**Background**
Builders of small assembly and test machines want a ready-made axis that they bolt down and drive with their own servo. We plan two single-axis ball-screw linear modules, sold without motors: an open one for clean places and low, stiff set-ups, and a covered one for places where chips fall. They are catalogue goods in the middle price range, so cost matters, but not ahead of smooth running.

**Goals**
- Travel of at least 170 mm, at up to 500 mm/s.
- Payload of 40 kg, lying, with its centre up to 100 mm from the middle of the payload face.
- Thrust at the servo's rated torque: 900 N from the open module, 720 N from the covered one.
- Lead accuracy to ISO 3408 class 7.
- A run into either end at full speed and payload, drive cut, ends without metal meeting metal.
- The covered module keeps falling chips off screw and guides; the open one wipes its own tracks.
- Lubrication with payload and cover in place.

**Constraints**
- 6,000 of each a year.
- Each at most 460 mm long, 120 mm wide and 80 mm high without motor; the pair at most 13 kg.
- Servo: 400 W, 1.27 N m up to 3,000 rpm and falling above that; 60 mm flange, 50 mm pilot, four M5 on a 70 mm circle, shaft 14 x 30 mm.
- Payload threads: four M6 on a 46 mm square (open), M5 (covered).
- The open module bridges two machine ribs 150 mm apart, each with two M8 threads 46 mm apart. Its frame may bend 0.005 mm at most under the payload. The covered one lies on a flat bench.
- Seats for the customer's home and limit switches.
- Our shop mills, turns, grinds, laps, hardens, stamps, welds, moulds and assembles. Foundries, forges, extruders, sheet-metal shops, finishers and bearing dealers supply the rest. We can neither grind nor roll ball-screw threads.

# The design

**What the servo and the payload ask**

Thrust fixes the leads. At 90% efficiency, 2π × 1.27 N m × 0.9 / 0.008 m = 898 N, and a 10 mm lead gives 718 N. With lead 8 the open module would miss its 900 N even before friction, so its screw gets lead 7.5, which gives 958 N. The covered one gets lead 10. A 5 mm lead would push harder, but needs 6,000 rpm for 500 mm/s. Lead 10 needs 3,000 rpm, the servo's rated speed. Lead 7.5 needs 4,000, so the open module has its full thrust only up to 375 mm/s.

The payload weighs 392 N. With its centre 100 mm above the open payload face, which lies 25 mm over the screw, full thrust tips the carriage with 958 × 0.125 = 120 N m. That is about the guide's worst pitching load at the servo's rated torque.

**A frame that bridges two ribs**

The obvious open module is an aluminium plate with two bought profile rails. I size it 86 mm wide and 12 mm thick, with 12 x 8 mm steel rails. Even if plate and rails bend as one beam, it sags 392 × 150³ / (48 × 3.7×10⁹) = 0.0075 mm, which is too much. A thicker plate lifts the payload.

A steel U of the same width, with a 12 mm floor and 11 mm walls 45 mm high, has about 290,000 mm⁴ and sags under 0.001 mm. With the carriage at the end of travel and the payload's centre 100 mm further out, its overhanging end sinks by an estimated 0.0042 mm. Walls 35 mm high would have about 135,000 mm⁴ and let that end sink 0.0042 × 290 / 135 = 0.009 mm. A plate as stiff as the U would be over 40 mm thick. The U's walls can also carry the ball grooves, so frame and guide are one piece. Each side has one row of 4.763 mm balls, bearing at 45 degrees on four flanks. I estimate 45 kN static capacity and 550 N m in pitch, still to be tested.

The rail is a drawn C45 channel, milled, induction-hardened at the grooves, ground and lapped. At 305 mm it leaves 190 mm of travel, so switches can act about 10 mm before each stop.

**The nut inside the carriage**

A bought flanged nut is the simple choice. Its flange is still 40 mm over the flats and needs 20 mm under the screw, where the channel leaves 19. The screw would have to go up, and there would be one more joint to align. I cut the nut's helix into the carriage instead. About 90 loaded balls of 3.175 mm share 958 N, some 11 N each.

The carriage is forged 16MnCr5, case-hardened after the helix is cut. Since we cannot grind or roll the thread, nut and open screw are cut soft, hardened and lapped. Moulded acetal deflectors lift the balls out of the screw's groove, and moulded caps turn the guide rows.

**Getting a payload out of a closed box**

A slot along the roof lies straight over the screw and needs a moving strip to close it. I keep the roof whole and let the saddle's arms leave at the sides, between the base's walls and the lid. The arms are 7.5 mm thick and run with 1.5 mm clear above and below. A lid 85 mm wide would leave 5 mm open beside each base wall, and chips could fall in there beside the rails, where the blocks run. So the lid is 98 mm wide and overlaps each wall by 1.5 mm. The wings that carry the payload stand outside it, which makes the module 119 mm wide. The price is a pair of open side slots, where dust and spray can enter.

This module rests on a bench, so its base can be aluminium. In steel, its roughly 450,000 mm³ would add 2.3 kg and take the pair from 11.5 to 13.8 kg. Base, lid and saddle are 6063 extrusions, milled where they locate something. Inside are two MGN12 rails 64 mm apart, four long blocks, and a bought SFU1610 screw and nut.

**One set of screw ends for both**

Both screws are 16 mm thick and end alike. At the motor end, two 7001 angular-contact bearings take thrust both ways. A retainer clamps their outer rings, and an M12 x 1 locknut clamps the inner rings against a ground collar. At the tail, a 6000 bearing is fixed on the journal and floats in its seat. The open screw grows about 0.14 mm over 40 K, and its bearing's seat is open outward; inward there is 1 mm before the lip.

Whirling is remote: 15.1×10⁷ × 13.3 / 308² gives about 21,000 rpm for the open screw, against 4,000.

**Room for a coupling**

The open screw's tip lies 37 mm behind the motor face, which leaves 7 mm to a 30 mm motor shaft. It takes a single-disc coupling. In the covered module the bearing boss reaches inward, and the gap is 13 mm, enough for a 30 x 35 jaw coupling.

The open bracket has thick walls and one big window, so it is gravity die cast in A356, with the window drafted upward. The covered housing is an open tub on a 4 mm foot, with side walls from 2.5 mm at the top to about 5 mm and 1.5 degrees of draft, which suits pressure die casting in A380. The motor plate is cast the same way and cored from behind. In bracket and housing, pilot or spigot and bearing seat are machined in one set-up.

**Running into the end**

The payload brings ½ × 40 × 0.5² = 5 J; with the open module's screw and motor turning at 4,000 rpm I estimate 9.6 J. The stops are urethane bumpers, 10 mm across and 7.5 mm long. Nothing hard meets within 5 mm of squeeze, because screw heads dip into holes opposite. I estimate 3.9 mm of squeeze where two bumpers meet and 4.8 mm where one does. The open module's tail end has only one, since the grease nipple takes the other place.

**Grease, chips and switches**

Thin rubber wipers sweep the open rail's walls, ball grooves and screw, and an acetal strip roofs the slot on each side. The gun reaches the nipple through the end plate. In the covered module it reaches the nut through end cover and tail housing, and an oiler in each wing's side feeds a felt between the blocks.

There are no cables inside. The customer's switches go on M3 threads in the rail's sides or in T-slots along the base.

**Putting them together**

Dowels, seats and grooves are toleranced, so only the open module's balls are picked by size to suit. The open carriage is filled with balls around a dummy sleeve and a loading rail. Then the screw is wound in, and both slide into the rail. Bracket and end plate go onto their dowels, and the locknut is tightened while a key holds the screw's tail.

In the covered module, rails, blocks and saddle go in first, then motor housing, screw and tail housing. The nut's flange screws are reached through the tail housing. The lid goes on last, and comes off with four screws.

**Check against the brief**

- Travel: met, 190 and 200 mm against 170.
- Speed: met on the covered module, at 3,000 rpm. The open one needs 4,000 rpm, at which its moulded deflectors are to be tested; it then pushes only about 720 N, if the servo holds its power. Smooth running isn't shown on either; the drag along the travel is to be measured.
- Thrust: missed on the covered module, with 718 N worked out, 2 N under the goal and before guide and seal friction; to be tested. Will the buyer accept slightly less than 720 N from it, to keep it at 3,000 rpm? The open one has 958 N worked out, up to 375 mm/s; whether the 58 N to spare cover the friction is to be measured.
- Payload and offset: the open guide has ample estimated capacity for the servo's thrust, 550 N m against 120. The covered blocks see about 1 kN each, to be confirmed by their supplier and tested.
- Frame bending: met between the ribs, with an estimated 0.0015 mm against 0.005. Not yet shown at the rail's overhanging end: 0.0042 mm is about what bending alone gives, and shear in so short an overhang must be added. If the sum passes 0.005 mm, the walls must be higher. The give of the balls comes on top.
- Lead accuracy: the covered screw is bought to class 7. The lapped open screw is to be tested.
- End stops: to be tested. With one bumper only about 0.2 mm is left. That bumper also pushes 17.5 mm off centre, so limit switches should cut the drive first. A high payload also tips the guides harder in such a stop than the servo can. Before release, the bumpers' peak force must be worked out for both modules' guides and the motor housing's 4 mm ears; the open tail end needs a longer bumper if 0.2 mm proves too little.
- Chips: met on the covered screw and guides for chips that fall, as the lid overlaps each base wall by 1.5 mm. Dust and spray can still enter through the side slots. The open module's wipers are to be tested.
- Lubrication in place: met on both.
- Size: met, 407 x 86 x 62 mm and 416 x 119 x 69 mm against 460 x 120 x 80.
- Mass: 11.5 kg estimated for the pair, which is within the 13 kg limit, but to be confirmed by weighing.
- Motor, rib and switch interfaces: met. The payload threads match too, but the open module's ends stand 62 − 56 = 6 mm above its payload face. A payload reaching over 14 mm past the carriage would strike them, so the carriage must grow higher or get a riser.
- Volume: the processes suit 6,000 a year, except that the time for lapping the open screw and nut is still to be worked out.
- Price: not costed.

A ball screw runs back under load. Anyone who stands a module upright needs a braked motor.

I hold back the covered module for the buyer's answer on its thrust, the open one until its payload clearance and frame bending are settled, and both until the bumpers' peak force is worked out.

design.py (build123d, millimetres) builds the pieces and their assembly, and ends with product, the parts list, where each made piece names the folder of its shop programs. Its other words: bodies: what moves as one, the first standing still; joins: how the copies of a body hold; joints: a tree, each at 0 in the pose drawn; flexible: thin and springy; stops: copies that meet at the end of a range; couples: gears, screws, belts and cables; order: each copy with the way it comes from, and how far; show: about six seconds of the product at work; stands: false if it is held, hung or bolted down; mounted: what a wall, door or bench holds; carries: the load of its use; yearly: how many are made in a year; spec: the ratings, loads, sizes and flows of such a product; lead: screwed in along its way; drives: what moves each axis; tools: tool points with their payload; unit: two parts of one bought reducer or screw; tolerances: datums, sizes and fits that matter, by piece. Part 1 of 3:

FILE: design.py
"""Two single-axis ball-screw modules, sold without motors: an open steel U-rail slide and a covered aluminium one."""

from math import acos, asin, atan, cos, degrees, pi, radians, sin, sqrt, tan
from typing import NamedTuple

from build123d import *


UP, DOWN, TAIL, MOTOR, BACK, FRONT = (0, 0, 1), (0, 0, -1), (1, 0, 0), (-1, 0, 0), (0, 1, 0), (0, -1, 0)
SIDES = (1, -1)
PITCH = {2: 0.4, 2.5: 0.45, 3: 0.5, 4: 0.7, 5: 0.8, 6: 1}
CLEARANCE = {2: 2.4, 2.5: 3, 3: 3.4, 4: 4.5, 5: 5.5, 6: 7, 8: 9}
CAP_HEAD = {2.5: (4.5, 2), 3: (5.5, 2.5), 4: (7, 3), 5: (8.5, 4)}  # ISO 4762: head, key
SUNK_HEAD = {2: (4.48, 1.3), 2.5: (5.6, 1.5)}  # ISO 10642: head, key
DRILL_POINT = 140
EDGE = 0.5  # lead-ins and broken edges
CAST_WALL, CAST_DRAFT, CAST_FILLET, CAST_CORNER, CAST_STOCK = 4, 1.5, 1.5, 2, 0.5  # of the pressure die castings
SHALLOW_DRAFT = 2 * CAST_DRAFT  # in their shallow pockets
DOWEL_D, DOWEL_L, DOWEL_SEAT_D = 4, 12, 3.98  # m6: pressed into rail or base before the bearing carriers go on
DOWEL_WAY, DOWEL_SLOT_L, MOUTH = DOWEL_L / 2 + 1, 5, 0.3  # each carrier takes one pin in an H7 hole and the other in an H7 slot

# Both screws are equally thick; their ends and supports are the same in both units
SCREW_D, LEAD = 16, 7.5  # the open unit's: 8 would leave its thrust just short
COVERED_LEAD = 10
NUT_BALL, BALL_CIRCLE_R = 3.175, 8.3
ARCH_R, ARCH_GAUGE = 1.75, 3.18  # gothic arch of the ball track; the balls are picked by size to take up the backlash
LEAD_ANGLE = atan(LEAD / (2 * pi * BALL_CIRCLE_R))
TRACK_BEND_R = BALL_CIRCLE_R / cos(LEAD_ANGLE) ** 2
ARCH_ACROSS, ARCH_ALONG = ((ARCH_R - ARCH_GAUGE / 2 / slant) / sqrt(2) for slant in (1, cos(LEAD_ANGLE)))  # from a ball's centre to a flank's
FIXED_BEARING = (12, 28, 8)  # 7001: bore, outside, width; a matched pair, face to face, preloaded when clamped
TAIL_BEARING = (10, 26, 8)  # 6000: a push fit between shoulder and circlip, and floating in its seat
JOURNAL_D, SEAT_D, BEARING_W = FIXED_BEARING
TAIL_JOURNAL_D, TAIL_SEAT_D, _ = TAIL_BEARING
SEAT_DEPTH, SHOULDER_D, CHAMBER_D = 18, 23, 44
COLLAR_D, COLLAR_BORE, COLLAR_L = 16, 12.05, 4
RETAINER_D, RETAINER_T, RETAINER_BORE, RETAINER_PCD = 43, 4, 17, 35.5
RETAINER_GAP, RETAINER_SPIGOT_D = 0.5, SEAT_D - 0.06  # the flange stays off the housing, so the spigot clamps the outer rings
RETAINER_SPIGOT_L = SEAT_DEPTH - 2 * BEARING_W + RETAINER_GAP
LOCKNUT_D, LOCKNUT_FLATS, LOCKNUT_HEAD, LOCKNUT_L, LOCK_PITCH = 25, 22, 9, 16, 1
SET_SCREW_D, SET_SCREW_L, PAD_D, PAD_L = 4, 3, 3.2, 2  # they lie inside the hexagon even when slack
CLAMPED_L = COLLAR_L + 2 * BEARING_W
SEAT_TO_SHOULDER = SEAT_DEPTH + COLLAR_L
JOURNAL_L, RELIEF_D, RELIEF_L, THREAD_END = 19, 10.5, 2, 37  # from the screw's shoulder
STUB_D, STUB_END = 10, 51  # coupling seat 10 h7
KEY_AF, KEY_DEPTH, KEY_CORNER_D = 5.1, 5, 1.5  # an ISO 2936 key of 5 holds the tail while the locknut is tightened
KEY_PILOT_D, KEY_PILOT_L, KEY_MOUTH_D = 5, 6, 7  # its mouth is the centre hole
KEY_CORNER_R = KEY_AF / sqrt(3) - KEY_CORNER_D / 2 + 0.1
TAIL_JOURNAL_L, CLIP_GROOVE_D, CLIP_GROOVE_W, CLIP_T = 10.5, 9.6, 1.1, 1  # DIN 471 - 10 x 1
PILOT_D, PILOT_DEPTH, MOTOR_PCD = 50, 4, 70  # 60 mm servo flange: pilot 50 H7, four M5 on a 70 circle
# Urethane, 95 Shore A: one bumper stops the payload from 500 mm/s (5 J) in 3.9 mm, a pair in 3; nothing hard meets within OVERRUN
BUMPER_D, BUMPER_L, OVERRUN = 10, 7.5, 5
STEM_D, STEM_L, BARB_D, BARB_PITCH = 5.3, 6.5, 5.7, 2.5
PORT_D, PORT_DEPTH = 5, 9  # the squeezed stem grows longer, and still stays off the floor

# Open unit: x runs from the rail's motor end
RAIL_L, RAIL_W, RAIL_H, RAIL_FLOOR, CHANNEL_W = 305, 86, 45, 12, 64  # the walls' height keeps the overhanging ends stiff
RAIL_CHAMFER, CHANNEL_R = 1, 2
SOLE_RELIEF_W, SOLE_RELIEF = 20, 0.5
AXIS_Z, PATTERN, RAIL_HOLE_PITCH, RAIL_HOLE_PAIRS = 31, 46, 150, 2
GUIDE_BALL, RACE_Y, RACE_Z = 4.763, 31.5, 23
RACE_GAUGE, RACE_DEPTH, RACE_RELIEF = 4.77, 2.8, 1  # across the flanks; balls are picked by size for the preload
RACE_R = 0.52 * GUIDE_BALL  # gothic arches: by ISO 14728-2 the guide bears 45 kN at rest, and 550 N m in pitch
RACE_OFFSET = (RACE_R - RACE_GAUGE / 2) / sqrt(2)  # from a ball's centre to a flank's, across and up
RACE_MOUTH_D, RACE_MOUTH_ANGLE = 6, 60  # leads the balls from the turn in under load
RACE_MOUTH_DEPTH = RACE_MOUTH_D / 2 / tan(radians(RACE_MOUTH_ANGLE / 2))
TURN_R, GUIDE_PASSAGE = 5, 5.2
TURN_Y, RETURN_Y = RACE_Y - TURN_R, RACE_Y - 2 * TURN_R
END_BOTTOM, END_TOP = 0.5, 62  # bracket and end plate stand clear of the mounting face
# A servo's 14 x 30 shaft ends 7 short of this screw: it takes a single-disc coupling
BRACKET_L, BRACKET_WALL, END_PLATE_T, END_LIP, END_LIP_D, TAIL_FLOAT = 88, 22, 14, 2, 18, 1
WINDOW_X, WINDOW_R = -51, 2
WINDOW = [(7, 46, 24), (20, 47, 53), (60, 49.8, 56), (END_TOP, 50, 60)]  # z, length, width; drafted for the die
SWITCH_HOLES, SWITCH_PITCH, SWITCH_Z = 4, 75, 8  # M3 in both sides, for a rail with the buyer's home and limit switches
END_HOLE_Y = 37
END_SCREWS = [(s * END_HOLE_Y, z) for s in SIDES for z in (7, 29.5)]
END_DOWELS = [(s * END_HOLE_Y, 17) for s in SIDES]
END_ENGAGED, BRACKET_SCREW_L, END_SCREW_L = 8, 45, 16
LID_OPTION_Y, NIPPLE_WAY_D = 18, 9
STOP_W, STOP_BOTTOM, STOP_TOP, STOP_T, STOP_BORE = 60, 13, 47, 1, 17
STOP_SCREWS = [(s * 24, 22.5) for s in SIDES]
STOP_HEAD_WAY_D, CAP_HEAD_WAY_D, CAP_HEAD_WAY = 6.5, 5.5, 3  # in an overrun each screw head dips into a hole opposite
SCREW_L = RAIL_L + END_LIP + TAIL_FLOAT

CARRIAGE_X = 127
CARRIAGE_L, CARRIAGE_W, CARRIAGE_BOTTOM, CARRIAGE_TOP, CARRIAGE_CHAMFER = 76, 62, 13, 56, 1
TOP_RELIEF_W, TOP_RELIEF = 26, 0.5
FLAG_L, FLAG_Y, FLAG_DEPTH, FLAG_R = 24, 13, 2, 4.5  # pockets for a sensor flag
NUT_BORE, NUT_RETURN_R, NUT_RETURN_ANGLE, NUT_RETURN_D = 17.5, 13.5, -45, 3.7
NUT_PASSAGE, NUT_BEND_R, POCKET_R, LOBE_R = 3.5, 3, 11.5, 4.5
EXIT_ANGLE = degrees(acos(BALL_CIRCLE_R / NUT_RETURN_R))  # the balls leave the helix on the tangent to the return hole
CIRCUIT_TURNS = 6  # from the return hole round to it again
NUT_TURNS = CIRCUIT_TURNS - 2 * EXIT_ANGLE / 360
NUT_L = NUT_TURNS * LEAD
TRACK_MIDDLE = (NUT_RETURN_ANGLE + 180 * CIRCUIT_TURNS) % 360  # where the ball track lies at the carriage's middle
TRACK_START = (TRACK_MIDDLE - 360 * CARRIAGE_X / LEAD) % 360  # and at the screw's shoulder
EXIT_RISE = (sqrt(NUT_RETURN_R**2 - BALL_CIRCLE_R**2) - NUT_BEND_R) * tan(LEAD_ANGLE / 2)  # they level out at the pocket's floor
POCKET_DEPTH = (CARRIAGE_L - NUT_L) / 2 - EXIT_RISE
DEFLECTOR_PLAY, DEFLECTOR_BORE, LOBE_CORE_D, LOBE_FLOOR = 0.1, 16.8, 4.6, 3.5
TONGUE_D, TONGUE_ROOT, TONGUE_FROM, TONGUE_ARC, RUN_IN_ARC = 2.9, 0.3, 10, 66, 45  # the tongue fills the screw's groove, 0.1 clear of it
DRAFT, GATE_RELIEF = 0.6, 0.6  # of the mouldings; the relief takes a gate's vestige
CAP_T, CAP_WALL, CAP_FLOOR, CAP_BORE, CAP_TOP = 11.5, 1.7, 2.5, 17.2, CARRIAGE_TOP - TOP_RELIEF
NOSE_D, NOSE_FROM = 4.4, 2.5  # the scoop that lifts the balls out of the rail's groove
SPOOL_R, SPOOL_L, SPOOL_PLAY = 3.2, 8, 0.15
FOOT_W, FOOT_L, FOOT_T, STUD_AT, STUD_D, STUD_L, STUD_SEAT_D = 4, 8, 1.6, 6, 2.5, 4, 2.42  # a return guide's foot and stud
PEG_HOLE_D, PEG_D, PEG_L = 3, 2.85, 2.5
GALLERY_W, GALLERY_DEPTH, GALLERY_Z, FEED_W, FEED_DEPTH = 2.5, 1.2, 42.5, 1, 0.5
BOSS_D = 7  # the screws clamp plate and cap on bosses that pass through the wiper: 400 N each at 0.2 N m, 13 MPa
PORTS = [(s * 17.5, 39) for s in SIDES]
CAP_SCREWS = [(s * y, z) for y, z in ((24.5, 30.5), (18.5, 17)) for s in SIDES]  # above and below each ball turn
STUDS = [(s * TURN_Y, RACE_Z - STUD_AT) for s in SIDES]
CAP_PEGS = [(s * 27, 37) for s in SIDES]
CAP_FILLET, CAP_CORNER = 1, 1.3  # floors and corners of the coring
CAP_POCKETS = [  # one side's coring
    [(1, 53.8, 0), (1, 15, 0), (14.8, 15, 0), (14.8, 20.7, 3.5), (21, 20.7, 3), (23, 16.5, 0), (24.7, 19.4, 1.5), (29, 19.4, 0),
     (29, 26.8, 0), (20.8, 26.8, 3.5), (20.8, 32.9, 0), (11.4, 32.9, 6), (11.4, 53.8, 0)],
    [(23.6, 34.5, 0), (29, 34.5, 0), (29, 53.8, 0), (23.6, 53.8, 0)],
    [(13.4, 46, 0), (21.6, 46, 0), (21.6, 53.8, 0), (13.4, 53.8, 0)]]
TURN_SHELL = [(0, -5.7), (4.5, -5.5), (8, -3.3), (9.4, -1.2), (9.4, 1.2), (8, 3.3), (4.5, 5.5), (0, 5.7)]  # the wall round a ball turn
WIPER_T, LIP_L, WIPER_BITE = 0.5, 2.5, 0.15  # the thin lips stand clear of the plate; drawn free, they fold outward on rail and screw
WIPER_PLATE_T, PORT_WAY_D, WIPER_FLAT, WIPER_BOTTOM = 2, 13, 7, RAIL_FLOOR + 0.5  # nipple and bumpers sit on the cap itself, in wide holes
WIPER_X, WIPER_Y, CAP_STACK = CARRIAGE_L / 2 + CAP_T + WIPER_T / 2, CHANNEL_W / 2 + WIPER_BITE, CAP_T + WIPER_T + WIPER_PLATE_T
WIPER_BORE = SCREW_D - 2 * WIPER_BITE
SEAL_W, SEAL_H, SEAL_LIP, SEAL_LEG, SEAL_GAP = 7, 8.2, 1.2, 1.8, 0.5
SEAL_L, SEAL_SCREW_X, SEAL_SCREW_Z = 99, 32, 50.5
NIPPLE_AF, NIPPLE_L, NIPPLE_THREAD, NIPPLE_SHANK = 7, 10.5, 6, 10  # the shank forms its own tight thread in the cap
CARRIAGE_END = CARRIAGE_L / 2 + CAP_T + BUMPER_L
OPEN_RANGE = [STOP_T + CARRIAGE_END - CARRIAGE_X, RAIL_L - CARRIAGE_END - CARRIAGE_X]

# Covered unit: x runs from the base's motor end
COVERED_AT = (-142, 114, 0)
BASE_L, BASE_W, BASE_H, BASE_WALL, BASE_R = 402, 102, 49, 3.5, 3
BASE_FLOOR, SEAT_Z, TROUGH_W, TROUGH_Z, PAD_W = 10, 9, 20, 6, 82
COVERED_AXIS_Z, BASE_HOLE_PITCH, BASE_HOLE_PAIRS, BASE_HOLE_Y = 38, 100, 3, 18
SIDE_HOLE_XS, SIDE_HOLE_Y = (155, 355), 42  # fixing holes beside the walls
T_SLOT_Z, T_SLOT_MOUTH, T_SLOT_LIP, T_SLOT_W, T_SLOT_DEPTH = 4.5, 3.4, 1.5, 5.8, 4  # DIN 562 M3 nuts of the buyer's switches slide in from the tail
LID_W, LID_TOP, LID_UNDER, LID_WALL, LID_EAVE, LID_HEM = 98, 68, 65, 2, 62.5, 59.5  # overlaps the base's walls, against falling chips
CROWN_W, CROWN_SLOPE, LEDGE_W, LEDGE_Z = 50, 1.5, 57, 67
LID_SCREW_X, LID_SCREW_Y, SEAM = 7, 20.5, 0.2
MOTOR_PLATE_T, END_COVER_T = 10, 4
HOUSING_L, TAIL_T, HOUSING_W, HOUSING_SHOULDER, HOUSING_CROWN_W = 72, 16, 80, 46, 54
HOUSING_WALL, HOUSING_FRONT, HOUSING_FOOT = 21, 6, SEAT_Z + CAST_WALL  # bearing boss, motor-side wall, top of the foot
FOOT_HOLE_Y, FOOT_SCREW_XS, FOOT_DOWEL_X = 34.5, (18, 49), 60
TAIL_SCREW_Y, TAIL_DOWEL_Y = 34, 22
SNOUT_L, SNOUT_W = 11, 35  # carries the bearings inward, so that a 30 x 35 jaw coupling has 13 between the shafts
SNOUT_END, SNOUT_LOBE_D = HOUSING_L + SNOUT_L, 9
CHAMBER_END = SNOUT_END - HOUSING_WALL
TAIL_SCREW_X, DRIVER_WAY_D = 5, 9.5  # the tail's screws stand far from its heel; flange screws and grease gun pass through it
SPIGOT_D, SPIGOT_L = PILOT_D - 0.04, 4
TUB_W, LID_BOSS_R, PAD_R = 49, 3, 6.5  # the tub is open under the lid, for the coupling's and the locknut's screws
FACE_POCKETS = [[(16, 12), (29.5, 12), (29.5, 28), (16, 28)], [(8, 46), (24.5, 46), (24.5, 63), (8, 63)]]  # behind the lid's bosses
FACE_POCKET_DEPTH, FACE_RING_D = 3.5, 53.5
PLATE_POCKETS = [  # one side's coring of the motor plate's inner face
    [(1.5, 3.5, 0), (19.5, 3.5, 0), (19.5, 17, 0), (10, 11, 10), (1.5, 9.5, 0)],
    [(22.5, 3.5, 0), (48, 3.5, 0), (48, 20.5, 0), (41, 20.5, 0), (38, 15.5, 5), (30, 15.5, 0), (30, 8, 4), (22.5, 8, 0)],
    [(41, 23.5, 0), (48, 23.5, 0), (48, 46, 0), (41, 46, 0), (41, 37, 5), (37.5, 33.5, 5), (28, 33.5, 0), (27, 28.5, 0), (38, 28.5, 5)],
    [(27.5, 46.5, 0), (36.5, 46.5, 0), (48, 51, 0), (48, 60, 0), (30, 63, 0), (30, 57.5, 2), (21.5, 57.5, 0)]]
PLATE_SKIN, PLATE_CORES, PLATE_CORE_D = 3.5, [(25, 22), (17.5, 62)], 5
PLATE_SCREWS = [(s * 34, z) for s in SIDES for z in (22, 40)]
COVER_SCREWS = [(s * 25, 26) for s in SIDES]
GUIDE_Y, GUIDE_L, GUIDE_W, GUIDE_H, GUIDE_PITCH, GUIDE_SCREWS = 32, 310, 12, 8, 25, 12  # MGN12 rail
GUIDE_SEAT_W, GUIDE_HEAD = 13, (6, 4.5)
GUIDE_X = (HOUSING_L + BASE_L - TAIL_T) / 2
BLOCK_L, BLOCK_STEEL_L, BLOCK_W, BLOCK_H, BLOCK_UNDER, BLOCK_PATTERN, BLOCK_X = 45.4, 32.4, 27, 13, 3, 20, 26.5  # MGN12H
BALL_NUT_D, BALL_NUT_L, FLANGE_D, FLANGE_T, FLANGE_FLATS, FLANGE_PCD = 28, 57, 48, 10, 40, 38  # SFU1610, DIN 69051
NUT_SEAT_D, NUT_SEAT_L = BALL_NUT_D + 0.5, BALL_NUT_L - FLANGE_T + 1  # the nut finds the screw's line before its flange is tightened
NUT_PORT_Y, NUT_PORT_DEPTH, NUT_NIPPLE_SHANK = FLANGE_PCD / 2, 6.5, 5.5  # the nut is ordered with its M6 grease port in the flange's face
COVERED_SHOULDER_X = CHAMBER_END + SEAT_TO_SHOULDER
COVERED_SCREW_L = BASE_L - TAIL_T - COVERED_SHOULDER_X

SADDLE_X = 318
SADDLE_L, WING_SPAN, WING_T, WING_TOP, WING_HOLE_Y, WING_HOLE_XS = 114, 119, 8.5, 69, 55.5, (38, 51)
RUNNING_GAP = 1.5
DECK_Z, ARM_Z, SADDLE_FOOT = LID_HEM - RUNNING_GAP, BASE_H + RUNNING_GAP, SEAT_Z + BLOCK_H
SADDLE_W = BASE_W - 2 * (BASE_WALL + RUNNING_GAP)
KEEL_W, KEEL_Z, SADDLE_BORE, RECESS_W, RECESS_L = 35, 19, 24, 50, SNOUT_L + OVERRUN  # recesses for the snout and the nut's flange
DECK_L, BAY_W = 99, 84  # the wings run on past the housings, and the bumpers stand free in the bays between them
VOID_W, VOID_BOTTOM, VOID_TOP, BUMPER_Z = 9, 36, 53, 29
OILER_D, OILER_L, OILER_SEAT_D, OILER_Z = 5, 6, 4.98, 54.5  # DIN 3410 F, flush in each wing's side, where the payload leaves it free
OIL_WAY_D, OIL_WAY_Y, FELT_T = 3, 40, 8
WING_FLAG_X, WING_FLAG_Z = 9, 62  # M3, for the buyer's switch flag
SADDLE_END = DECK_L / 2 + BUMPER_L
COVERED_RANGE = [HOUSING_L + SADDLE_END - SADDLE_X, BASE_L - TAIL_T - SADDLE_END - SADDLE_X]


def mirrored(half):
    """A whole section from its +y half; corners are (y, z, radius), from the bottom up."""
    return half + [(-y, z, r) for y, z, r in reversed(half)]


def square_on(pcd, z=0):
    """Four places on a pitch circle, at 45 degrees."""
    return [(a * pcd / sqrt(8), z + b * pcd / sqrt(8)) for a, b in ((1, 1), (-1, 1), (-1, -1), (1, -1))]


def at_x(x, places):
    return [(x, y, z) for y, z in places]


# Sections
RAIL_SECTION = mirrored([
    (SOLE_RELIEF_W / 2, SOLE_RELIEF, 0), (SOLE_RELIEF_W / 2 + SOLE_RELIEF, 0, 0), (RAIL_W / 2 - RAIL_CHAMFER, 0, 0), (RAIL_W / 2, RAIL_CHAMFER, 0),
    (RAIL_W / 2, RAIL_H - RAIL_CHAMFER, 0), (RAIL_W / 2 - RAIL_CHAMFER, RAIL_H, 0), (CHANNEL_W / 2 + EDGE, RAIL_H, 0),
    (CHANNEL_W / 2, RAIL_H - EDGE, 0), (CHANNEL_W / 2, RAIL_FLOOR, CHANNEL_R)])
END_SECTION = mirrored([(RAIL_W / 2, END_BOTTOM, 1), (RAIL_W / 2, END_TOP, 1)])
CARRIAGE_SECTION = mirrored([(CARRIAGE_W / 2 - CARRIAGE_CHAMFER, CARRIAGE_BOTTOM, 0), (CARRIAGE_W / 2, CARRIAGE_BOTTOM + CARRIAGE_CHAMFER, 0),
                             (CARRIAGE_W / 2, CARRIAGE_TOP, 0)])
CAP_SECTION = mirrored([(CARRIAGE_W / 2, CARRIAGE_BOTTOM, 2), (CARRIAGE_W / 2, CAP_TOP, 1)])
WIPER_SECTION, WIPER_PLATE_SECTION = (
    mirrored([(y, bottom, CHANNEL_R), (y, RAIL_H - 2, 0), (CARRIAGE_W / 2, RAIL_H, 0), (CARRIAGE_W / 2, CAP_TOP, 1)])
    for y, bottom in ((WIPER_Y, WIPER_BOTTOM), (WIPER_Y - LIP_L, CARRIAGE_BOTTOM)))
STOP_SECTION = mirrored([(STOP_W / 2, STOP_BOTTOM, 2), (STOP_W / 2, STOP_TOP, 2)])
SEAL_SECTION = [(0, 0, 0), (SEAL_W, 0, 0), (SEAL_W, SEAL_LIP, 0.5), (SEAL_LEG, SEAL_LIP, 0.5), (SEAL_LEG, SEAL_H, 0.5), (0, SEAL_H, 0)]
T_SLOT = [(0, T_SLOT_MOUTH), (T_SLOT_LIP, T_SLOT_MOUTH), (T_SLOT_LIP, T_SLOT_W), (T_SLOT_DEPTH, T_SLOT_W)]
BASE_SECTION = mirrored([(BASE_W / 2 - 1, 0, 0), (BASE_W / 2, 1, 0),
                         *[(BASE_W / 2 - depth, T_SLOT_Z - s * width / 2, 0.4) for s in SIDES for depth, width in T_SLOT[::s]],
                         (BASE_W / 2, BASE_H, BASE_R), (BASE_W / 2 - BASE_WALL, BASE_H, 0.4), (BASE_W / 2 - BASE_WALL, BASE_FLOOR, 2),
                         (TROUGH_W / 2, BASE_FLOOR, 1), (TROUGH_W / 2, TROUGH_Z, 2)])
ROOF = [(LID_W / 2, LID_EAVE, 1), (LEDGE_W / 2, LEDGE_Z, 0)]
LID_SECTION = mirrored([(LEDGE_W / 2 - EDGE, LID_UNDER, 1), (LID_W / 2 - LID_WALL, LID_EAVE - 1.5, 0.5), (LID_W / 2 - LID_WALL, LID_HEM, 0.5),
                        (LID_W / 2, LID_HEM, 0.5), *ROOF, (CROWN_W / 2 + EDGE, LEDGE_Z, 0), (CROWN_W / 2, LID_TOP, 0)])
COVER_SECTION = mirrored([(BASE_W / 2, END_BOTTOM, 2), (BASE_W / 2, LID_EAVE, BASE_R), *ROOF[1:],
                          (CROWN_W / 2 + CROWN_SLOPE, LEDGE_Z, 3.5), (CROWN_W / 2, LID_TOP, 1)])
HOUSING_SECTION = mirrored([(HOUSING_W / 2, SEAT_Z, 0), (HOUSING_W / 2, HOUSING_SHOULDER, 0), (HOUSING_CROWN_W / 2, HOUSING_SHOULDER, 0),
                            (HOUSING_CROWN_W / 2, LID_UNDER, 0)])
TUB = mirrored([(LID_SCREW_Y - 2 * LID_BOSS_R, CAST_WALL, 3), (LID_SCREW_Y - LID_BOSS_R, LID_SCREW_X + LID_BOSS_R, 2),
                (TUB_W / 2, LID_SCREW_X + LID_BOSS_R, 3), (TUB_W / 2, CHAMBER_END - CAST_STOCK, 3)])  # in plan: y, x, radius
SADDLE_VOIDS = [[(s * GUIDE_Y + y, z, r) for y, z, r in mirrored([(VOID_W / 2, VOID_BOTTOM, 3), (VOID_W / 2, VOID_TOP, 3)])] for s in SIDES]


def housing_section(stock=0):
    """The motor housing's end walls, drafted from the sole; stock lies on the sole."""
    lean, ear = tan(radians(CAST_DRAFT)), HOUSING_W / 2
    return mirrored([(ear + stock * lean, SEAT_Z - stock, 0), (ear - (HOUSING_SHOULDER - SEAT_Z) * lean, HOUSING_SHOULDER, CAST_WALL),
                     (HOUSING_CROWN_W / 2 + (LID_UNDER - HOUSING_SHOULDER) * lean, HOUSING_SHOULDER, 0), (HOUSING_CROWN_W / 2, LID_UNDER, 0)])


def saddle_section(stock=0):
    """The saddle's profile; stock lies on the feet and the wing tops."""
    return mirrored([(KEEL_W / 2, KEEL_Z, 1), (KEEL_W / 2, SADDLE_FOOT - stock, 0), (SADDLE_W / 2, SADDLE_FOOT - stock, 0), (SADDLE_W / 2, ARM_Z, 1),
                     (WING_SPAN / 2, ARM_Z, 1), (WING_SPAN / 2, WING_TOP + stock, 0), (WING_SPAN / 2 - WING_T, WING_TOP + stock, 0),
                     (WING_SPAN / 2 - WING_T, DECK_Z, 0.5)])


class Holes(NamedTuple):
    """Like holes in one face."""

    kind: str  # drill, ream or tap
    d: float
    depth: float  # from the face
    way: tuple  # out of the face
    at: list
    through: bool = False
    head: tuple = ()  # counterbore: diameter, depth
    mouth: float = MOUTH  # chamfer or countersink, a side

    @property
    def drill_d(self):
        return round(self.d, 1) - {"drill": 0, "ream": 0.2, "tap": PITCH.get(self.d)}[self.kind]

    @property
    def drill_depth(self):
        return self.depth + {"drill": 0, "ream": 1, "tap": 3 * PITCH.get(self.d, 0)}[self.kind]


def sunk(size, depth, way, at):
    return Holes("drill", CLEARANCE[size], depth, way, at, True, mouth=(SUNK_HEAD[size][0] - CLEARANCE[size]) / 2)


def mounting_holes(length, pairs, pitch, y, floor, bolt, head, mouth=0):
    places = [(length / 2 + s * (k - (pairs - 1) / 2) * pitch, s * y, floor) for s in SIDES for k in range(pairs)]
    return Holes("drill", CLEARANCE[bolt], floor, UP, places, True, head, mouth)


def retainer_threads(x, wall, z):
    """Tapped from the back of the bearing wall, where a tap can reach."""
    return Holes("tap", 4, wall, TAIL, at_x(x, square_on(RETAINER_PCD, z)), True, (CLEARANCE[4], wall - 9), 0)


# Hole patterns, open unit
RAIL_ENDS = ((0, MOTOR), (RAIL_L, TAIL))
RAIL_MOUNTS = mounting_holes(RAIL_L, RAIL_HOLE_PAIRS, RAIL_HOLE_PITCH, PATTERN / 2, RAIL_FLOOR, bolt=8, head=(14, 8), mouth=MOUTH)  # for ISO 4762 M8
SWITCH_XS = [RAIL_L / 2 + (k - (SWITCH_HOLES - 1) / 2) * SWITCH_PITCH for k in range(SWITCH_HOLES)]
RAIL_THREADS = [*(Holes("tap", 5, 10, way, at_x(x, END_SCREWS)) for x, way in RAIL_ENDS),
                *(Holes("tap", 3, 6, way, [(x, way[1] * RAIL_W / 2, SWITCH_Z) for x in SWITCH_XS]) for way in (BACK, FRONT))]
RAIL_DOWEL_SEATS = [Holes("ream", DOWEL_SEAT_D, DOWEL_L / 2, way, at_x(x, END_DOWELS)) for x, way in RAIL_ENDS]
CARRIAGE_ENDS = ((CARRIAGE_L / 2, TAIL), (-CARRIAGE_L / 2, MOTOR))
CARRIAGE_HOLES = [
    Holes("tap", 6, 12, UP, [(a * PATTERN / 2, a * b * PATTERN / 2, CARRIAGE_TOP) for a in SIDES for b in SIDES], mouth=EDGE),
    Holes("tap", 3, 6, UP, [(0, s * PATTERN / 2, CARRIAGE_TOP - FLAG_DEPTH) for s in SIDES]),
    *(Holes("tap", 2, 5, way, [(s * SEAL_SCREW_X, way[1] * CARRIAGE_W / 2, SEAL_SCREW_Z) for s in SIDES], mouth=0.2) for way in (BACK, FRONT)),
    *(Holes("tap", 2.5, 7, way, at_x(x, CAP_SCREWS)) for x, way in CARRIAGE_ENDS),
    *(Holes("drill", PEG_HOLE_D, PEG_L + 1, way, at_x(x, CAP_PEGS)) for x, way in CARRIAGE_ENDS),
    *(Holes("drill", GUIDE_PASSAGE, CARRIAGE_L / 2, way, [(x, s * RETURN_Y, RACE_Z) for s in SIDES], True) for x, way in CARRIAGE_ENDS)]
BRACKET_HOLES = [
    Holes("tap", 5, 10, MOTOR, at_x(-BRACKET_L, square_on(MOTOR_PCD, AXIS_Z))),
    Holes("drill", CLEARANCE[5], BRACKET_L, MOTOR, at_x(-BRACKET_L, END_SCREWS), True, (9, BRACKET_L - BRACKET_SCREW_L + END_ENGAGED), 0),
    retainer_threads(0, BRACKET_WALL, AXIS_Z),
    Holes("ream", DOWEL_D, DOWEL_WAY, TAIL, at_x(0, END_DOWELS[:1])),
    Holes("drill", CAP_HEAD_WAY_D, CAP_HEAD_WAY - STOP_T, TAIL, at_x(0, CAP_SCREWS), mouth=0),
    Holes("tap", 3, 6, TAIL, at_x(0, STOP_SCREWS)),
    Holes("tap", 4, 8, UP, [(-10, s * LID_OPTION_Y, END_TOP) for s in SIDES], mouth=1.2)]
END_PLATE_HOLES = [
    Holes("drill", CLEARANCE[5], END_PLATE_T, TAIL, at_x(END_PLATE_T, END_SCREWS), True, (9, END_PLATE_T - END_SCREW_L + END_ENGAGED), 0),
    Holes("ream", DOWEL_D, DOWEL_WAY, MOTOR, at_x(0, END_DOWELS[:1])),
    Holes("drill", CAP_HEAD_WAY_D, CAP_HEAD_WAY, MOTOR, at_x(0, CAP_SCREWS), mouth=0),
    Holes("drill", NIPPLE_WAY_D, END_PLATE_T, TAIL, at_x(END_PLATE_T, PORTS[:1]), True),  # takes the nipple, and lets the grease gun reach it
    Holes("tap", 4, 8, UP, [(9, s * LID_OPTION_Y, END_TOP) for s in SIDES], mouth=1.2)]
END_SLOT = (0, *END_DOWELS[1])
RETAINER_HOLES = Holes("drill", CLEARANCE[4], RETAINER_T, DOWN, [(x, y, -RETAINER_T) for x, y in square_on(RETAINER_PCD)], True, mouth=0)
LOCKNUT_HOLES = [Holes("tap", SET_SCREW_D, (LOCKNUT_D - JOURNAL_D) / 2 + 1, way, [(0, way[1] * LOCKNUT_D / 2, LOCKNUT_HEAD / 2)], True, mouth=0)
                 for way in (BACK, FRONT)]
SEAL_HOLES = sunk(2, SEAL_LEG, BACK, [(s * SEAL_SCREW_X, SEAL_LEG, SEAL_SCREW_Z - RAIL_H - SEAL_GAP) for s in SIDES])

# Hole patterns, covered unit
GUIDE_HOLE_XS = [(k - (GUIDE_SCREWS - 1) / 2) * GUIDE_PITCH for k in range(GUIDE_SCREWS)]
FOOT_SCREWS = [(x, s * FOOT_HOLE_Y) for x in FOOT_SCREW_XS for s in SIDES]
TAIL_SCREWS = [(BASE_L - TAIL_T + TAIL_SCREW_X, s * TAIL_SCREW_Y) for s in SIDES]
HOUSING_DOWELS = [(x, s * y) for x, y in ((FOOT_DOWEL_X, FOOT_HOLE_Y), (BASE_L - TAIL_T + TAIL_SCREW_X, TAIL_DOWEL_Y)) for s in SIDES]
BLOCKS = [(a * BLOCK_X, s * GUIDE_Y) for s in SIDES for a in SIDES]
BLOCK_THREADS = Holes("tap", 3, 3.5, UP, [(a * BLOCK_PATTERN / 2, a * b * BLOCK_PATTERN / 2, BLOCK_H) for a in SIDES for b in SIDES], True, mouth=0)
BLOCK_SCREWS = [(x + u, y + v) for x, y in BLOCKS for u, v, _ in BLOCK_THREADS.at]
BLOCK_SCREW_Z = SADDLE_FOOT + 7
FLANGE_X, FLANGE_SCREWS, NUT_PORT = SADDLE_L / 2 - RECESS_L, square_on(FLANGE_PCD, COVERED_AXIS_Z), (NUT_PORT_Y, COVERED_AXIS_Z)
BASE_HOLES = [
    mounting_holes(BASE_L, BASE_HOLE_PAIRS, BASE_HOLE_PITCH, BASE_HOLE_Y, BASE_FLOOR, bolt=6, head=(11, 5)),  # for ISO 4762 M6
    Holes("tap", 3, SEAT_Z, UP, [(GUIDE_X + x, s * GUIDE_Y, SEAT_Z) for s in SIDES for x in GUIDE_HOLE_XS[::s]], True),
    Holes("tap", 5, SEAT_Z, UP, [(x, y, SEAT_Z) for x, y in FOOT_SCREWS + TAIL_SCREWS], True),
    Holes("drill", CLEARANCE[4], BASE_FLOOR, UP, [(x, s * SIDE_HOLE_Y, BASE_FLOOR) for s in SIDES for x in SIDE_HOLE_XS[::s]], True, (7.5, 4.5), 0),
    Holes("ream", DOWEL_SEAT_D, DOWEL_L / 2, UP, [(x, y, SEAT_Z) for x, y in HOUSING_DOWELS])]
LID_HOLES = sunk(2.5, LID_TOP - LID_UNDER, UP, [(x, s * LID_SCREW_Y, LID_TOP) for x in (LID_SCREW_X, BASE_L - LID_SCREW_X) for s in SIDES])
SADDLE_HOLES = [
    Holes("tap", 5, 10, UP, [(s * x, s * WING_HOLE_Y, WING_TOP) for s in SIDES for x in sorted(a * x for a in SIDES for x in WING_HOLE_XS)]),
    Holes("ream", DOWEL_D, 8, UP, [(0, s * WING_HOLE_Y, WING_TOP) for s in SIDES]),
    Holes("drill", CLEARANCE[3], WING_TOP - SADDLE_FOOT, UP, [(x, y, WING_TOP) for x, y in BLOCK_SCREWS], True, (6.5, WING_TOP - BLOCK_SCREW_Z), 0),
    Holes("drill", OIL_WAY_D, OILER_Z + OIL_WAY_D / 2 - SADDLE_FOOT, DOWN, [(0, s * OIL_WAY_Y, SADDLE_FOOT) for s in SIDES], mouth=0),
    Holes("tap", 5, 12, TAIL, at_x(FLANGE_X, FLANGE_SCREWS), mouth=0),
    *(Holes("drill", PORT_D, PORT_DEPTH, way, [(way[0] * DECK_L / 2, s * GUIDE_Y, BUMPER_Z) for s in SIDES]) for way in (TAIL, MOTOR))]
WING_SIDES = ((WING_SPAN / 2, BACK), (-WING_SPAN / 2, FRONT))
WING_SIDE_HOLES = [holes for y, way in WING_SIDES for holes in (
    Holes("ream", OILER_SEAT_D, OILER_L, way, [(0, y, OILER_Z)]),
    Holes("drill", OIL_WAY_D, WING_SPAN / 2 - OIL_WAY_Y, way, [(0, y, OILER_Z)], mouth=0),
    Holes("tap", 3, 5, way, [(s * WING_FLAG_X, y, WING_FLAG_Z) for s in SIDES]))]


def lid_threads(x):
    return Holes("tap", 2.5, 8, UP, [(x, s * LID_SCREW_Y, LID_UNDER) for s in SIDES])


MOTOR_HOUSING_HOLES = [
    Holes("drill", CLEARANCE[5], CAST_WALL, DOWN, [(x, y, SEAT_Z) for x, y in FOOT_SCREWS], True),
    Holes("ream", DOWEL_D, CAST_WALL, DOWN, [(FOOT_DOWEL_X, FOOT_HOLE_Y, SEAT_Z)], True),
    Holes("tap", 4, HOUSING_FRONT + 2, MOTOR, at_x(0, PLATE_SCREWS), True),
    lid_threads(LID_SCREW_X), retainer_threads(SNOUT_END, HOUSING_WALL, COVERED_AXIS_Z)]
TAIL_HOUSING_HOLES = [
    Holes("drill", CLEARANCE[5], HOUSING_SHOULDER - SEAT_Z, DOWN, [(TAIL_SCREW_X, s * TAIL_SCREW_Y, SEAT_Z) for s in SIDES], True),
    Holes("ream", DOWEL_D, DOWEL_WAY, DOWN, [(TAIL_SCREW_X, TAIL_DOWEL_Y, SEAT_Z)]),
    lid_threads(TAIL_T - LID_SCREW_X), Holes("tap", 2.5, 7, TAIL, at_x(TAIL_T, COVER_SCREWS)),
    Holes("drill", DRIVER_WAY_D, TAIL_T, TAIL, at_x(TAIL_T, [*FLANGE_SCREWS, NUT_PORT]), True, mouth=0)]
MOTOR_HOUSING_SLOT, TAIL_HOUSING_SLOT = (FOOT_DOWEL_X, -FOOT_HOLE_Y, SEAT_Z), (TAIL_SCREW_X, -TAIL_DOWEL_Y, SEAT_Z)
MOTOR_PLATE_HOLES = [Holes("tap", 5, MOTOR_PLATE_T, MOTOR, at_x(-MOTOR_PLATE_T, square_on(MOTOR_PCD, COVERED_AXIS_Z)), True),
                     Holes("drill", CLEARANCE[4], MOTOR_PLATE_T, MOTOR, at_x(-MOTOR_PLATE_T, PLATE_SCREWS), True, (8, MOTOR_PLATE_T / 2), 0)]
END_COVER_HOLES = sunk(2.5, END_COVER_T, TAIL, at_x(END_COVER_T, COVER_SCREWS))

# The nut inside the carriage: z along the screw, x toward the return hole
NUT_PLANE = Plane((0, 0, AXIS_Z), (0, cos(radians(NUT_RETURN_ANGLE)), sin(radians(NUT_RETURN_ANGLE))), TAIL)
NUT_ENDS = [Rot(turn, 0, 0) * Pos(0, 0, CARRIAGE_L / 2 - POCKET_DEPTH) for turn in (0, 180)]


# Shared features

def polar(r, angle, z=0):
    return Vector(r * cos(radians(angle)), r * sin(radians(angle)), z)


def outline(corners):
    """A polygon with rounded corners."""
    with BuildSketch() as sketch:
        Polygon(*[c[:2] for c in corners], align=None)
        for u, v, r in corners:
            if r:
                fillet(sketch.vertices().sort_by_distance((u, v, 0))[0], r)
    return sketch.sketch


def rounded(face, r):
    """A face with all its sharp corners rounded."""
    def is_sharp(corner):
        a, b = (edge % end for edge in face.edges() for end in (0, 1) if (edge @ end - Vector(corner)).length < 0.01)
        return a.cross(b).length > 0.01

    return face.fillet_2d(r, face.vertices().filter_by(is_sharp))


def coring(face, depth, draft, r):
    """The steel that forms a pocket under a face: drafted, and rounded at the floor."""
    with BuildPart() as part:
        extrude(face, -depth, taper=draft)
        fillet(part.faces().sort_by(Axis(face.center(), face.normal_at()))[0].edges(), r)
    return part.part


def turned(profile):
    """A solid of revolution about z from (radius, z) corners."""
    with BuildPart() as part:
        with BuildSketch(Plane.XZ):
            Polygon(*profile, align=None)
        revolve(axis=Axis.Z)
    return part.part


def drill(*patterns):
    """Cuts hole patterns into the part that is being built."""
    for holes in patterns:
        r, core = holes.d / 2, holes.drill_d / 2
        top = holes.head[0] / 2 if holes.head else r
        profile = [(0, 0), (top + holes.mouth, 0), (top, -holes.mouth)]
        if holes.head:
            profile += [(top, -holes.head[1]), (r, -holes.head[1])]
        profile.append((r, -holes.depth))
        if holes.through:
            profile.append((0, -holes.depth))
        else:
            profile += [(core, -holes.depth), (core, -holes.drill_depth), (0, -holes.drill_depth - core / tan(radians(DRILL_POINT / 2)))]
        cutter = turned(list(dict.fromkeys(profile)))
        with Locations(*[Plane(at, z_dir=holes.way) for at in holes.at]):
            add(cutter, mode=Mode.SUBTRACT)


def dowel_slot(at, way):
    """Cuts the slot for a second dowel: it points at the first, along y, so that the pins' distance needn't match."""
    with BuildPart(mode=Mode.PRIVATE) as cutter:
        with BuildSketch(Plane(at, BACK, way)):
            SlotOverall(DOWEL_SLOT_L, DOWEL_D)
        extrude(amount=-DOWEL_WAY)
        with BuildSketch(Plane(at, BACK, way)):
            SlotOverall(DOWEL_SLOT_L + 2 * MOUTH, DOWEL_D + 2 * MOUTH)
        extrude(amount=-2 * MOUTH, taper=45)
    add(cutter.part, mode=Mode.SUBTRACT)


def bore(z, steps):
    """Cuts a stepped bore along x at height z; steps are (diameter, x)."""
    cutter = turned([(0, steps[0][1]), *[(d / 2, x) for d, x in steps], (0, steps[-1][1])])
    with Locations(Plane((0, 0, z), BACK, TAIL)):
        add(cutter, mode=Mode.SUBTRACT)


def fixed_seat(face, back):
    """Steps from the coupling chamber's floor through the seat of the bearing pair."""
    return [(CHAMBER_D, face), (SEAT_D + 2 * EDGE, face), (SEAT_D, face + EDGE), (SEAT_D, face + SEAT_DEPTH),
            (SHOULDER_D, face + SEAT_DEPTH), (SHOULDER_D, back)]


def gothic_arches(r, across, along):
    """The room round a ball between two facing grooves: four flanks of radius r, whose centres lie beyond the ball's."""
    with BuildSketch() as sketch:
        for k, centre in enumerate([(a * across, b * along) for a in SIDES for b in SIDES]):
            with Locations(centre):
                Circle(r, mode=Mode.INTERSECT if k else Mode.ADD)
    return sketch.sketch


def raceways():
    """Facing grooves of rail and carriage on both sides: each ball bears on four flanks at 45 degrees."""
    arches = gothic_arches(RACE_R, RACE_OFFSET, RACE_OFFSET)
    with BuildSketch() as sketch:
        with Locations(*[(s * RACE_Y, RACE_Z) for s in SIDES]):
            add(arches)
            Rectangle(2 * RACE_DEPTH, RACE_RELIEF)
    return sketch.sketch


def groove_turn(lead=LEAD):
    """One turn of the ball track, from +x at z = 0: each ball bears on screw and nut at 45 to 50 degrees."""
    arches = gothic_arches(ARCH_R, ARCH_ACROSS, ARCH_ALONG)
    with BuildPart() as part:
        with BuildLine():
            Helix(lead, lead, BALL_CIRCLE_R)
        with BuildSketch(Plane.XZ):
            with Locations((BALL_CIRCLE_R, 0)):
                add(arches)
        sweep(is_frenet=True)
    return part.part


def teardrop(play=0):
    """The deflector's outline: a ring round the screw with a lobe over the return hole."""
    ring, lobe, centre = POCKET_R - play, LOBE_R - play, Vector(NUT_RETURN_R, 0)
    angle = degrees(acos((ring - lobe) / NUT_RETURN_R))
    with BuildSketch() as sketch:
        with BuildLine():
            large = ThreePointArc(polar(ring, angle), polar(ring, 180), polar(ring, -angle))
            small = ThreePointArc(centre + polar(lobe, -angle), centre + polar(lobe, 0), centre + polar(lobe, angle))
            Line(large @ 1, small @ 0)
            Line(small @ 1, large @ 0)
        make_face()
    return sketch.sketch


def crossover():
    """The balls' way over a pocket's floor: off the helix along its tangent, then down into the return hole."""
    leave, hole = polar(BALL_CIRCLE_R, -EXIT_ANGLE), Vector(NUT_RETURN_R, 0)
    way = (hole - leave).normalized()
    bend = hole - way * NUT_BEND_R
    return [Edge.make_tangent_arc(leave - Vector(0, 0, EXIT_RISE), way + Vector(0, 0, tan(LEAD_ANGLE)), bend),
            Edge.make_tangent_arc(bend, way, hole - Vector(0, 0, NUT_BEND_R))]


def crossover_groove():
    """The carriage's half of that way, open toward the deflector."""
    rise, bend = crossover()
    with BuildPart() as part:
        start = Plane(rise @ 0, Vector(UP).cross(rise % 0), rise % 0)
        with BuildSketch(start):
            Circle(NUT_PASSAGE / 2)
            Rectangle(NUT_PASSAGE, NUT_PASSAGE, align=(Align.CENTER, Align.MIN), mode=Mode.SUBTRACT)
        sweep(path=Wire([rise, bend]))
        above = Wire.make_polygon([bend @ 1, (NUT_RETURN_R, 0, 1), start.from_local_coords((0, 2)), rise @ 0], close=False)
        extrude(Face(Wire([rise, bend, *above.edges()])), NUT_PASSAGE / 2, both=True)
    return part.part


# Pieces of the open unit

def make_rail():
    with BuildPart() as part:
        with BuildSketch(Plane.YZ):
            add(outline(RAIL_SECTION))
            add(raceways(), mode=Mode.SUBTRACT)
        extrude(amount=RAIL_L)
        ends = part.faces().filter_by(Axis.X).edges()
        upright, level = ends.filter_by(Axis.Z).group_by(Axis.Y), ends.filter_by(Axis.Y).group_by(Axis.Z)
        chamfer(upright[0] + upright[-1] + level[0] + level[-1], MOUTH)
        drill(RAIL_MOUNTS, *RAIL_THREADS, *RAIL_DOWEL_SEATS)
    return part.part


def make_carriage():
    """Guide block and ball nut in one body."""
    turn, groove, pocket = groove_turn(), crossover_groove(), teardrop()
    mouth = turned([(0, 0), (RACE_MOUTH_D / 2, 0), (0, -RACE_MOUTH_DEPTH)])
    with BuildPart() as part:
        with BuildSketch(Plane.YZ):
            add(outline(CARRIAGE_SECTION))
            add(raceways(), mode=Mode.SUBTRACT)
            with Locations((0, AXIS_Z)):
                Circle(NUT_BORE / 2, mode=Mode.SUBTRACT)
                with Locations(polar(NUT_RETURN_R, NUT_RETURN_ANGLE)):
                    Circle(NUT_RETURN_D / 2, mode=Mode.SUBTRACT)
        extrude(amount=CARRIAGE_L / 2, both=True)
        with Locations(*[Plane((x, s * RACE_Y, RACE_Z), (0, s, 0), way) for x, way in CARRIAGE_ENDS for s in SIDES]):
            add(mouth, mode=Mode.SUBTRACT)
        for end in NUT_ENDS:
            extrude(NUT_PLANE.location * end * pocket, POCKET_DEPTH, mode=Mode.SUBTRACT)
        for k in range(CIRCUIT_TURNS + 1):  # cut soft, case-hardened, then lapped to size in place of thread grinding
            add(NUT_PLANE.location * Location((0, 0, (k - (CIRCUIT_TURNS + 1) / 2) * LEAD), 180) * turn, mode=Mode.SUBTRACT)
        for end in NUT_ENDS:
            add(NUT_PLANE.location * end * groove, mode=Mode.SUBTRACT)
        with BuildSketch(Plane.XY.offset(CARRIAGE_TOP)):
            Rectangle(CARRIAGE_L, TOP_RELIEF_W)
        extrude(amount=-TOP_RELIEF, mode=Mode.SUBTRACT)
        with BuildSketch(Plane.XY.offset(CARRIAGE_TOP)):
            with Locations(*[(0, s * CARRIAGE_W / 2) for s in SIDES]):
                RectangleRounded(FLAG_L, CARRIAGE_W - 2 * FLAG_Y, FLAG_R)
        extrude(amount=-FLAG_DEPTH, mode=Mode.SUBTRACT)
        floors = part.faces().filter_by(Axis.Z).group_by(Axis.Z)[-3]
        fillet(floors.edges().filter_by(lambda edge: abs(edge.center().Y) < CARRIAGE_W / 2 - 1), EDGE)
        drill(*CARRIAGE_HOLES)
    return part.part


def make_ball_screw(length=SCREW_L, lead=LEAD):
    """Along z from the shoulder at the fixed bearing."""
    stub, journal, relief, land, tail, groove = (d / 2 for d in (STUB_D, JOURNAL_D, RELIEF_D, SCREW_D, TAIL_JOURNAL_D, CLIP_GROOVE_D))
    clip, end, thread = length + BEARING_W, length + TAIL_JOURNAL_L, -JOURNAL_L - RELIEF_L
    turn = groove_turn(lead)
    with BuildPart() as part:
        with BuildSketch(Plane.XZ):
            Polygon((0, -STUB_END), (stub - EDGE, -STUB_END), (stub, EDGE - STUB_END), (stub, -THREAD_END),
                    (journal, journal - stub - THREAD_END), (journal, thread), (relief, thread), (relief, -JOURNAL_L), (journal, -JOURNAL_L),
                    (journal, 0), (land, 0), (land, length), (tail, length), (tail, clip), (groove, clip), (groove, clip + CLIP_GROOVE_W),
                    (tail, clip + CLIP_GROOVE_W), (tail, end - EDGE), (tail - EDGE, end), (0, end), align=None)
        revolve(axis=Axis.Z)
        with Locations((0, 0, end)):
            CounterSinkHole(KEY_PILOT_D / 2, KEY_MOUTH_D / 2, KEY_PILOT_L, 60)
        with BuildSketch(Plane.XY.offset(end)):
            RegularPolygon(KEY_AF / sqrt(3), 6)
            with PolarLocations(KEY_CORNER_R, 6):
                Circle(KEY_CORNER_D / 2)
        extrude(amount=-KEY_DEPTH, mode=Mode.SUBTRACT)
        for k in range(-1, int(length / lead) + 1):  # ISO 3408 class 7; the open unit's track is cut before hardening, in place of rolling
            add(Location((0, 0, k * lead), TRACK_START) * turn, clean=False, mode=Mode.SUBTRACT)
    return part.part


def window():
    """The cored room over the coupling."""
    with BuildPart() as part:
        for z, length, width in WINDOW:
            with BuildSketch(Plane((WINDOW_X, 0, z))):
                RectangleRounded(length, width, WINDOW_R)
        loft(ruled=True)
    return part.part

def make_motor_bracket():
    with BuildPart() as part:
        extrude(Plane.YZ * outline(END_SECTION), -BRACKET_L)
        chamfer(part.faces().filter_by(Axis.X).edges(), EDGE)
        add(window(), mode=Mode.SUBTRACT)
        face = -BRACKET_L
        bore(AXIS_Z, [(PILOT_D + 2 * EDGE, face), (PILOT_D, face + EDGE), (PILOT_D, face + PILOT_DEPTH), (CHAMBER_D, face + PILOT_DEPTH),
                      *fixed_seat(-BRACKET_WALL, 0)])
        drill(*BRACKET_HOLES)
        dowel_slot(END_SLOT, TAIL)
    return part.part


def make_end_plate():
    with BuildPart() as part:
        extrude(Plane.YZ * outline(END_SECTION), END_PLATE_T)
        chamfer(part.faces().filter_by(Axis.X).edges(), EDGE)
        bore(AXIS_Z, [(END_LIP_D, 0), (END_LIP_D, END_LIP), (TAIL_SEAT_D, END_LIP), (TAIL_SEAT_D, END_PLATE_T - EDGE),
                      (TAIL_SEAT_D + 2 * EDGE, END_PLATE_T)])
        drill(*END_PLATE_HOLES)
        dowel_slot(END_SLOT, MOTOR)
    return part.part


def make_stop_plate():
    """Takes the bumpers' blow and shields the fixed bearings."""
    with BuildPart() as part:
        with BuildSketch():
            add(outline(STOP_SECTION))
            with Locations((0, AXIS_Z)):
                Circle(STOP_BORE / 2, mode=Mode.SUBTRACT)
            with Locations(*STOP_SCREWS):
                Circle(CLEARANCE[3] / 2, mode=Mode.SUBTRACT)
            with Locations(*CAP_SCREWS):
                Circle(CAP_HEAD_WAY_D / 2, mode=Mode.SUBTRACT)
        extrude(amount=STOP_T)
    return part.part


def end_cap_hollows():
    """What is cored out of an end cap from its outer face."""
    shell = turned(TURN_SHELL)
    with BuildSketch(Plane.XY.offset(CAP_T)) as pockets:
        add([outline(corners) for corners in CAP_POCKETS])
        with Locations((0, AXIS_Z)):
            Circle(CAP_BORE / 2 + CAP_WALL, mode=Mode.SUBTRACT)
    with BuildPart() as part:
        add([coring(rounded(face, CAP_CORNER), CAP_T - CAP_FLOOR, DRAFT, CAP_FILLET) for face in pockets.sketch.faces()])
        mirror(about=Plane.YZ)
        with Locations(*[(s * TURN_Y, RACE_Z) for s in SIDES]):
            add(shell, rotation=(90, 0, -90), mode=Mode.SUBTRACT)
        for d, bottom, top, places in ((CAP_BORE, 0, CAP_T, [(0, AXIS_Z)]), (CLEARANCE[2.5], 0, CAP_T + WIPER_T, CAP_SCREWS),
                                       (STUD_D + 2 * MOUTH, FOOT_T + STUD_L, CAP_T, STUDS),
                                       (PORT_D, 0, CAP_T, PORTS[:1]), (PORT_D, CAP_FLOOR, CAP_T, PORTS[1:])):  # the second port is blind
            with Locations(*[(x, y, bottom) for x, y in places]):
                Cone(d / 2, d / 2 + (top - bottom) * tan(radians(DRAFT)), top - bottom, align=(Align.CENTER, Align.CENTER, Align.MIN))
        with Locations(*STUDS):
            Cylinder(STUD_SEAT_D / 2, FOOT_T + STUD_L, align=(Align.CENTER, Align.CENTER, Align.MIN))
    return part.part


def ball_turn():
    """The room in which a row of guide balls turns: a disc with a round rim, about y."""
    with BuildPart() as part:
        with BuildSketch():
            SlotCenterToCenter(2 * TURN_R, GUIDE_PASSAGE)
            Rectangle(2 * (SPOOL_R + SPOOL_PLAY), SPOOL_L + 2 * SPOOL_PLAY)
            split(bisect_by=Plane.YZ)
        revolve(axis=Axis.Y)
    return part.part


def make_end_cap():
    """Lies against the carriage at z = 0."""
    turn = ball_turn()
    with BuildPart() as part:
        extrude(Plane.XY.offset(CAP_T) * outline(CAP_SECTION), -CAP_T, taper=DRAFT)
        with BuildSketch(Plane.XY.offset(CAP_T)):
            with Locations(*[(s * RACE_Y, RACE_Z) for s in SIDES]):
                Circle(NOSE_D / 2)
        extrude(amount=NOSE_FROM - CAP_T, taper=DRAFT)
        with BuildSketch(Plane.XY.offset(CAP_T)):
            with Locations(*CAP_SCREWS):
                Circle(BOSS_D / 2)
        extrude(amount=WIPER_T, taper=DRAFT)
        with Locations(*[(s * TURN_Y, RACE_Z) for s in SIDES]):
            add(turn, rotation=(0, 90, 0), mode=Mode.SUBTRACT)
        with BuildSketch():
            with Locations(*[(s * TURN_Y, RACE_Z) for s in SIDES]):
                RectangleRounded(FOOT_W + 2 * SPOOL_PLAY, FOOT_L + GATE_RELIEF, EDGE, align=(Align.CENTER, Align.MAX))
        extrude(amount=FOOT_T + SPOOL_PLAY, mode=Mode.SUBTRACT)
        with BuildSketch():  # a wide gallery takes the grease across to the other side
            for port in PORTS:
                SlotCenterPoint((Vector(port) + Vector(0, GALLERY_Z)) / 2, port, GALLERY_W)
        extrude(amount=GALLERY_DEPTH, mode=Mode.SUBTRACT)
        with BuildSketch():  # and narrow feeds share it out to the screw and to both ball turns
            for s, port in zip(SIDES, PORTS):
                for goal in ((0, AXIS_Z), (s * RETURN_Y, RACE_Z)):
                    SlotCenterPoint((Vector(port) + Vector(goal)) / 2, port, FEED_W)
        extrude(amount=FEED_DEPTH, mode=Mode.SUBTRACT)
        add(end_cap_hollows(), mode=Mode.SUBTRACT)
        with BuildSketch():
            with Locations(*CAP_PEGS):
                Circle(PEG_D / 2)
        extrude(amount=-PEG_L)
        chamfer(part.edges().group_by(Axis.Z)[0], 0.3)
    return part.part


def make_return_guide():
    """Half a spool, the inner wall of a ball turn. The stud on its foot is pressed into the end cap."""
    with BuildPart() as part:
        with BuildSketch():
            Rectangle(SPOOL_R, SPOOL_L, align=(Align.MAX, Align.CENTER))
            with Locations((-TURN_R, 0)):
                Circle(GUIDE_PASSAGE / 2, mode=Mode.SUBTRACT)
        revolve(axis=Axis.Y, revolution_arc=180)
        with BuildSketch():
            with Locations((0, -FOOT_L)):
                RectangleRounded(FOOT_W, FOOT_L - GUIDE_PASSAGE / 2, EDGE, align=(Align.CENTER, Align.MIN))
        extrude(amount=FOOT_T)
        with Locations((0, -STUD_AT, FOOT_T)):
            Cylinder(STUD_D / 2, STUD_L, align=(Align.CENTER, Align.CENTER, Align.MIN))
        chamfer(part.edges().group_by(Axis.Z)[-1], MOUTH)
    return part.part


def tongue_plane():
    """The plane in which the screw's groove runs on past the balls' exit; its origin is the groove's centre of curvature."""
    angle = TONGUE_FROM + TONGUE_ARC / 2
    out, ahead = polar(1, angle - EXIT_ANGLE), polar(1, angle - EXIT_ANGLE + 90, tan(LEAD_ANGLE))
    return Plane(out * (BALL_CIRCLE_R - TRACK_BEND_R) + Vector(0, 0, LEAD * angle / 360 - EXIT_RISE), out, out.cross(ahead))


def deflector_hollows():
    """The deflector's bore and the coring of its lobe."""
    with BuildPart() as part:
        Cone(DEFLECTOR_BORE / 2, DEFLECTOR_BORE / 2 + POCKET_DEPTH * tan(radians(DRAFT)), POCKET_DEPTH, align=(Align.CENTER, Align.CENTER, Align.MIN))
        with BuildSketch(Plane((NUT_RETURN_R, 0, POCKET_DEPTH))):
            Circle(LOBE_CORE_D / 2)
        extrude(amount=LOBE_FLOOR - POCKET_DEPTH, taper=DRAFT)
    return part.part


def tongue():
    """A rib of the groove's own section. The passage cuts it on the tangent, and leaves a scoop that runs in under the balls."""
    with BuildPart() as part:
        with BuildSketch(Plane.XZ.rotated((0, 0, -TONGUE_ARC / 2))):
            with Locations((TRACK_BEND_R, 0)):
                Circle(TONGUE_D / 2)
            Rectangle(2 * (TRACK_BEND_R + TONGUE_ROOT), 2 * TONGUE_D, mode=Mode.INTERSECT)
        revolve(axis=Axis.Z, revolution_arc=TONGUE_ARC)
    return tongue_plane().location * part.part


def deflector_passage():
    """The deflector's half of the balls' way, open toward the carriage."""
    rise, bend = crossover()
    last_ball = polar(BALL_CIRCLE_R, -EXIT_ANGLE - RUN_IN_ARC, -EXIT_RISE - LEAD * RUN_IN_ARC / 360)
    run_in = Edge.make_tangent_arc(rise @ 0, -(rise % 0), last_ball).reversed()
    with BuildPart() as part:
        with BuildSketch(Plane(rise @ 0, Vector(UP).cross(rise % 0), rise % 0)):
            Circle(NUT_PASSAGE / 2)
            Rectangle(NUT_PASSAGE, NUT_BEND_R - 1, align=(Align.CENTER, Align.MAX))
        sweep(path=Wire([run_in, rise, bend]))
    return part.part


def make_deflector():
    """Lies on the pocket's floor at z = 0, under the end cap, and roofs the balls' way from the helix to the return hole."""
    with BuildPart() as part:
        with BuildSketch(Plane.XY.offset(POCKET_DEPTH)):
            add(teardrop(DEFLECTOR_PLAY))
            with Locations((0, -POCKET_R)):
                Rectangle(POCKET_R, 2 * GATE_RELIEF, mode=Mode.SUBTRACT)
        extrude(amount=-POCKET_DEPTH, taper=DRAFT)
        add(deflector_hollows(), mode=Mode.SUBTRACT)
        add(tongue())
        add(deflector_passage(), mode=Mode.SUBTRACT)
    return part.part
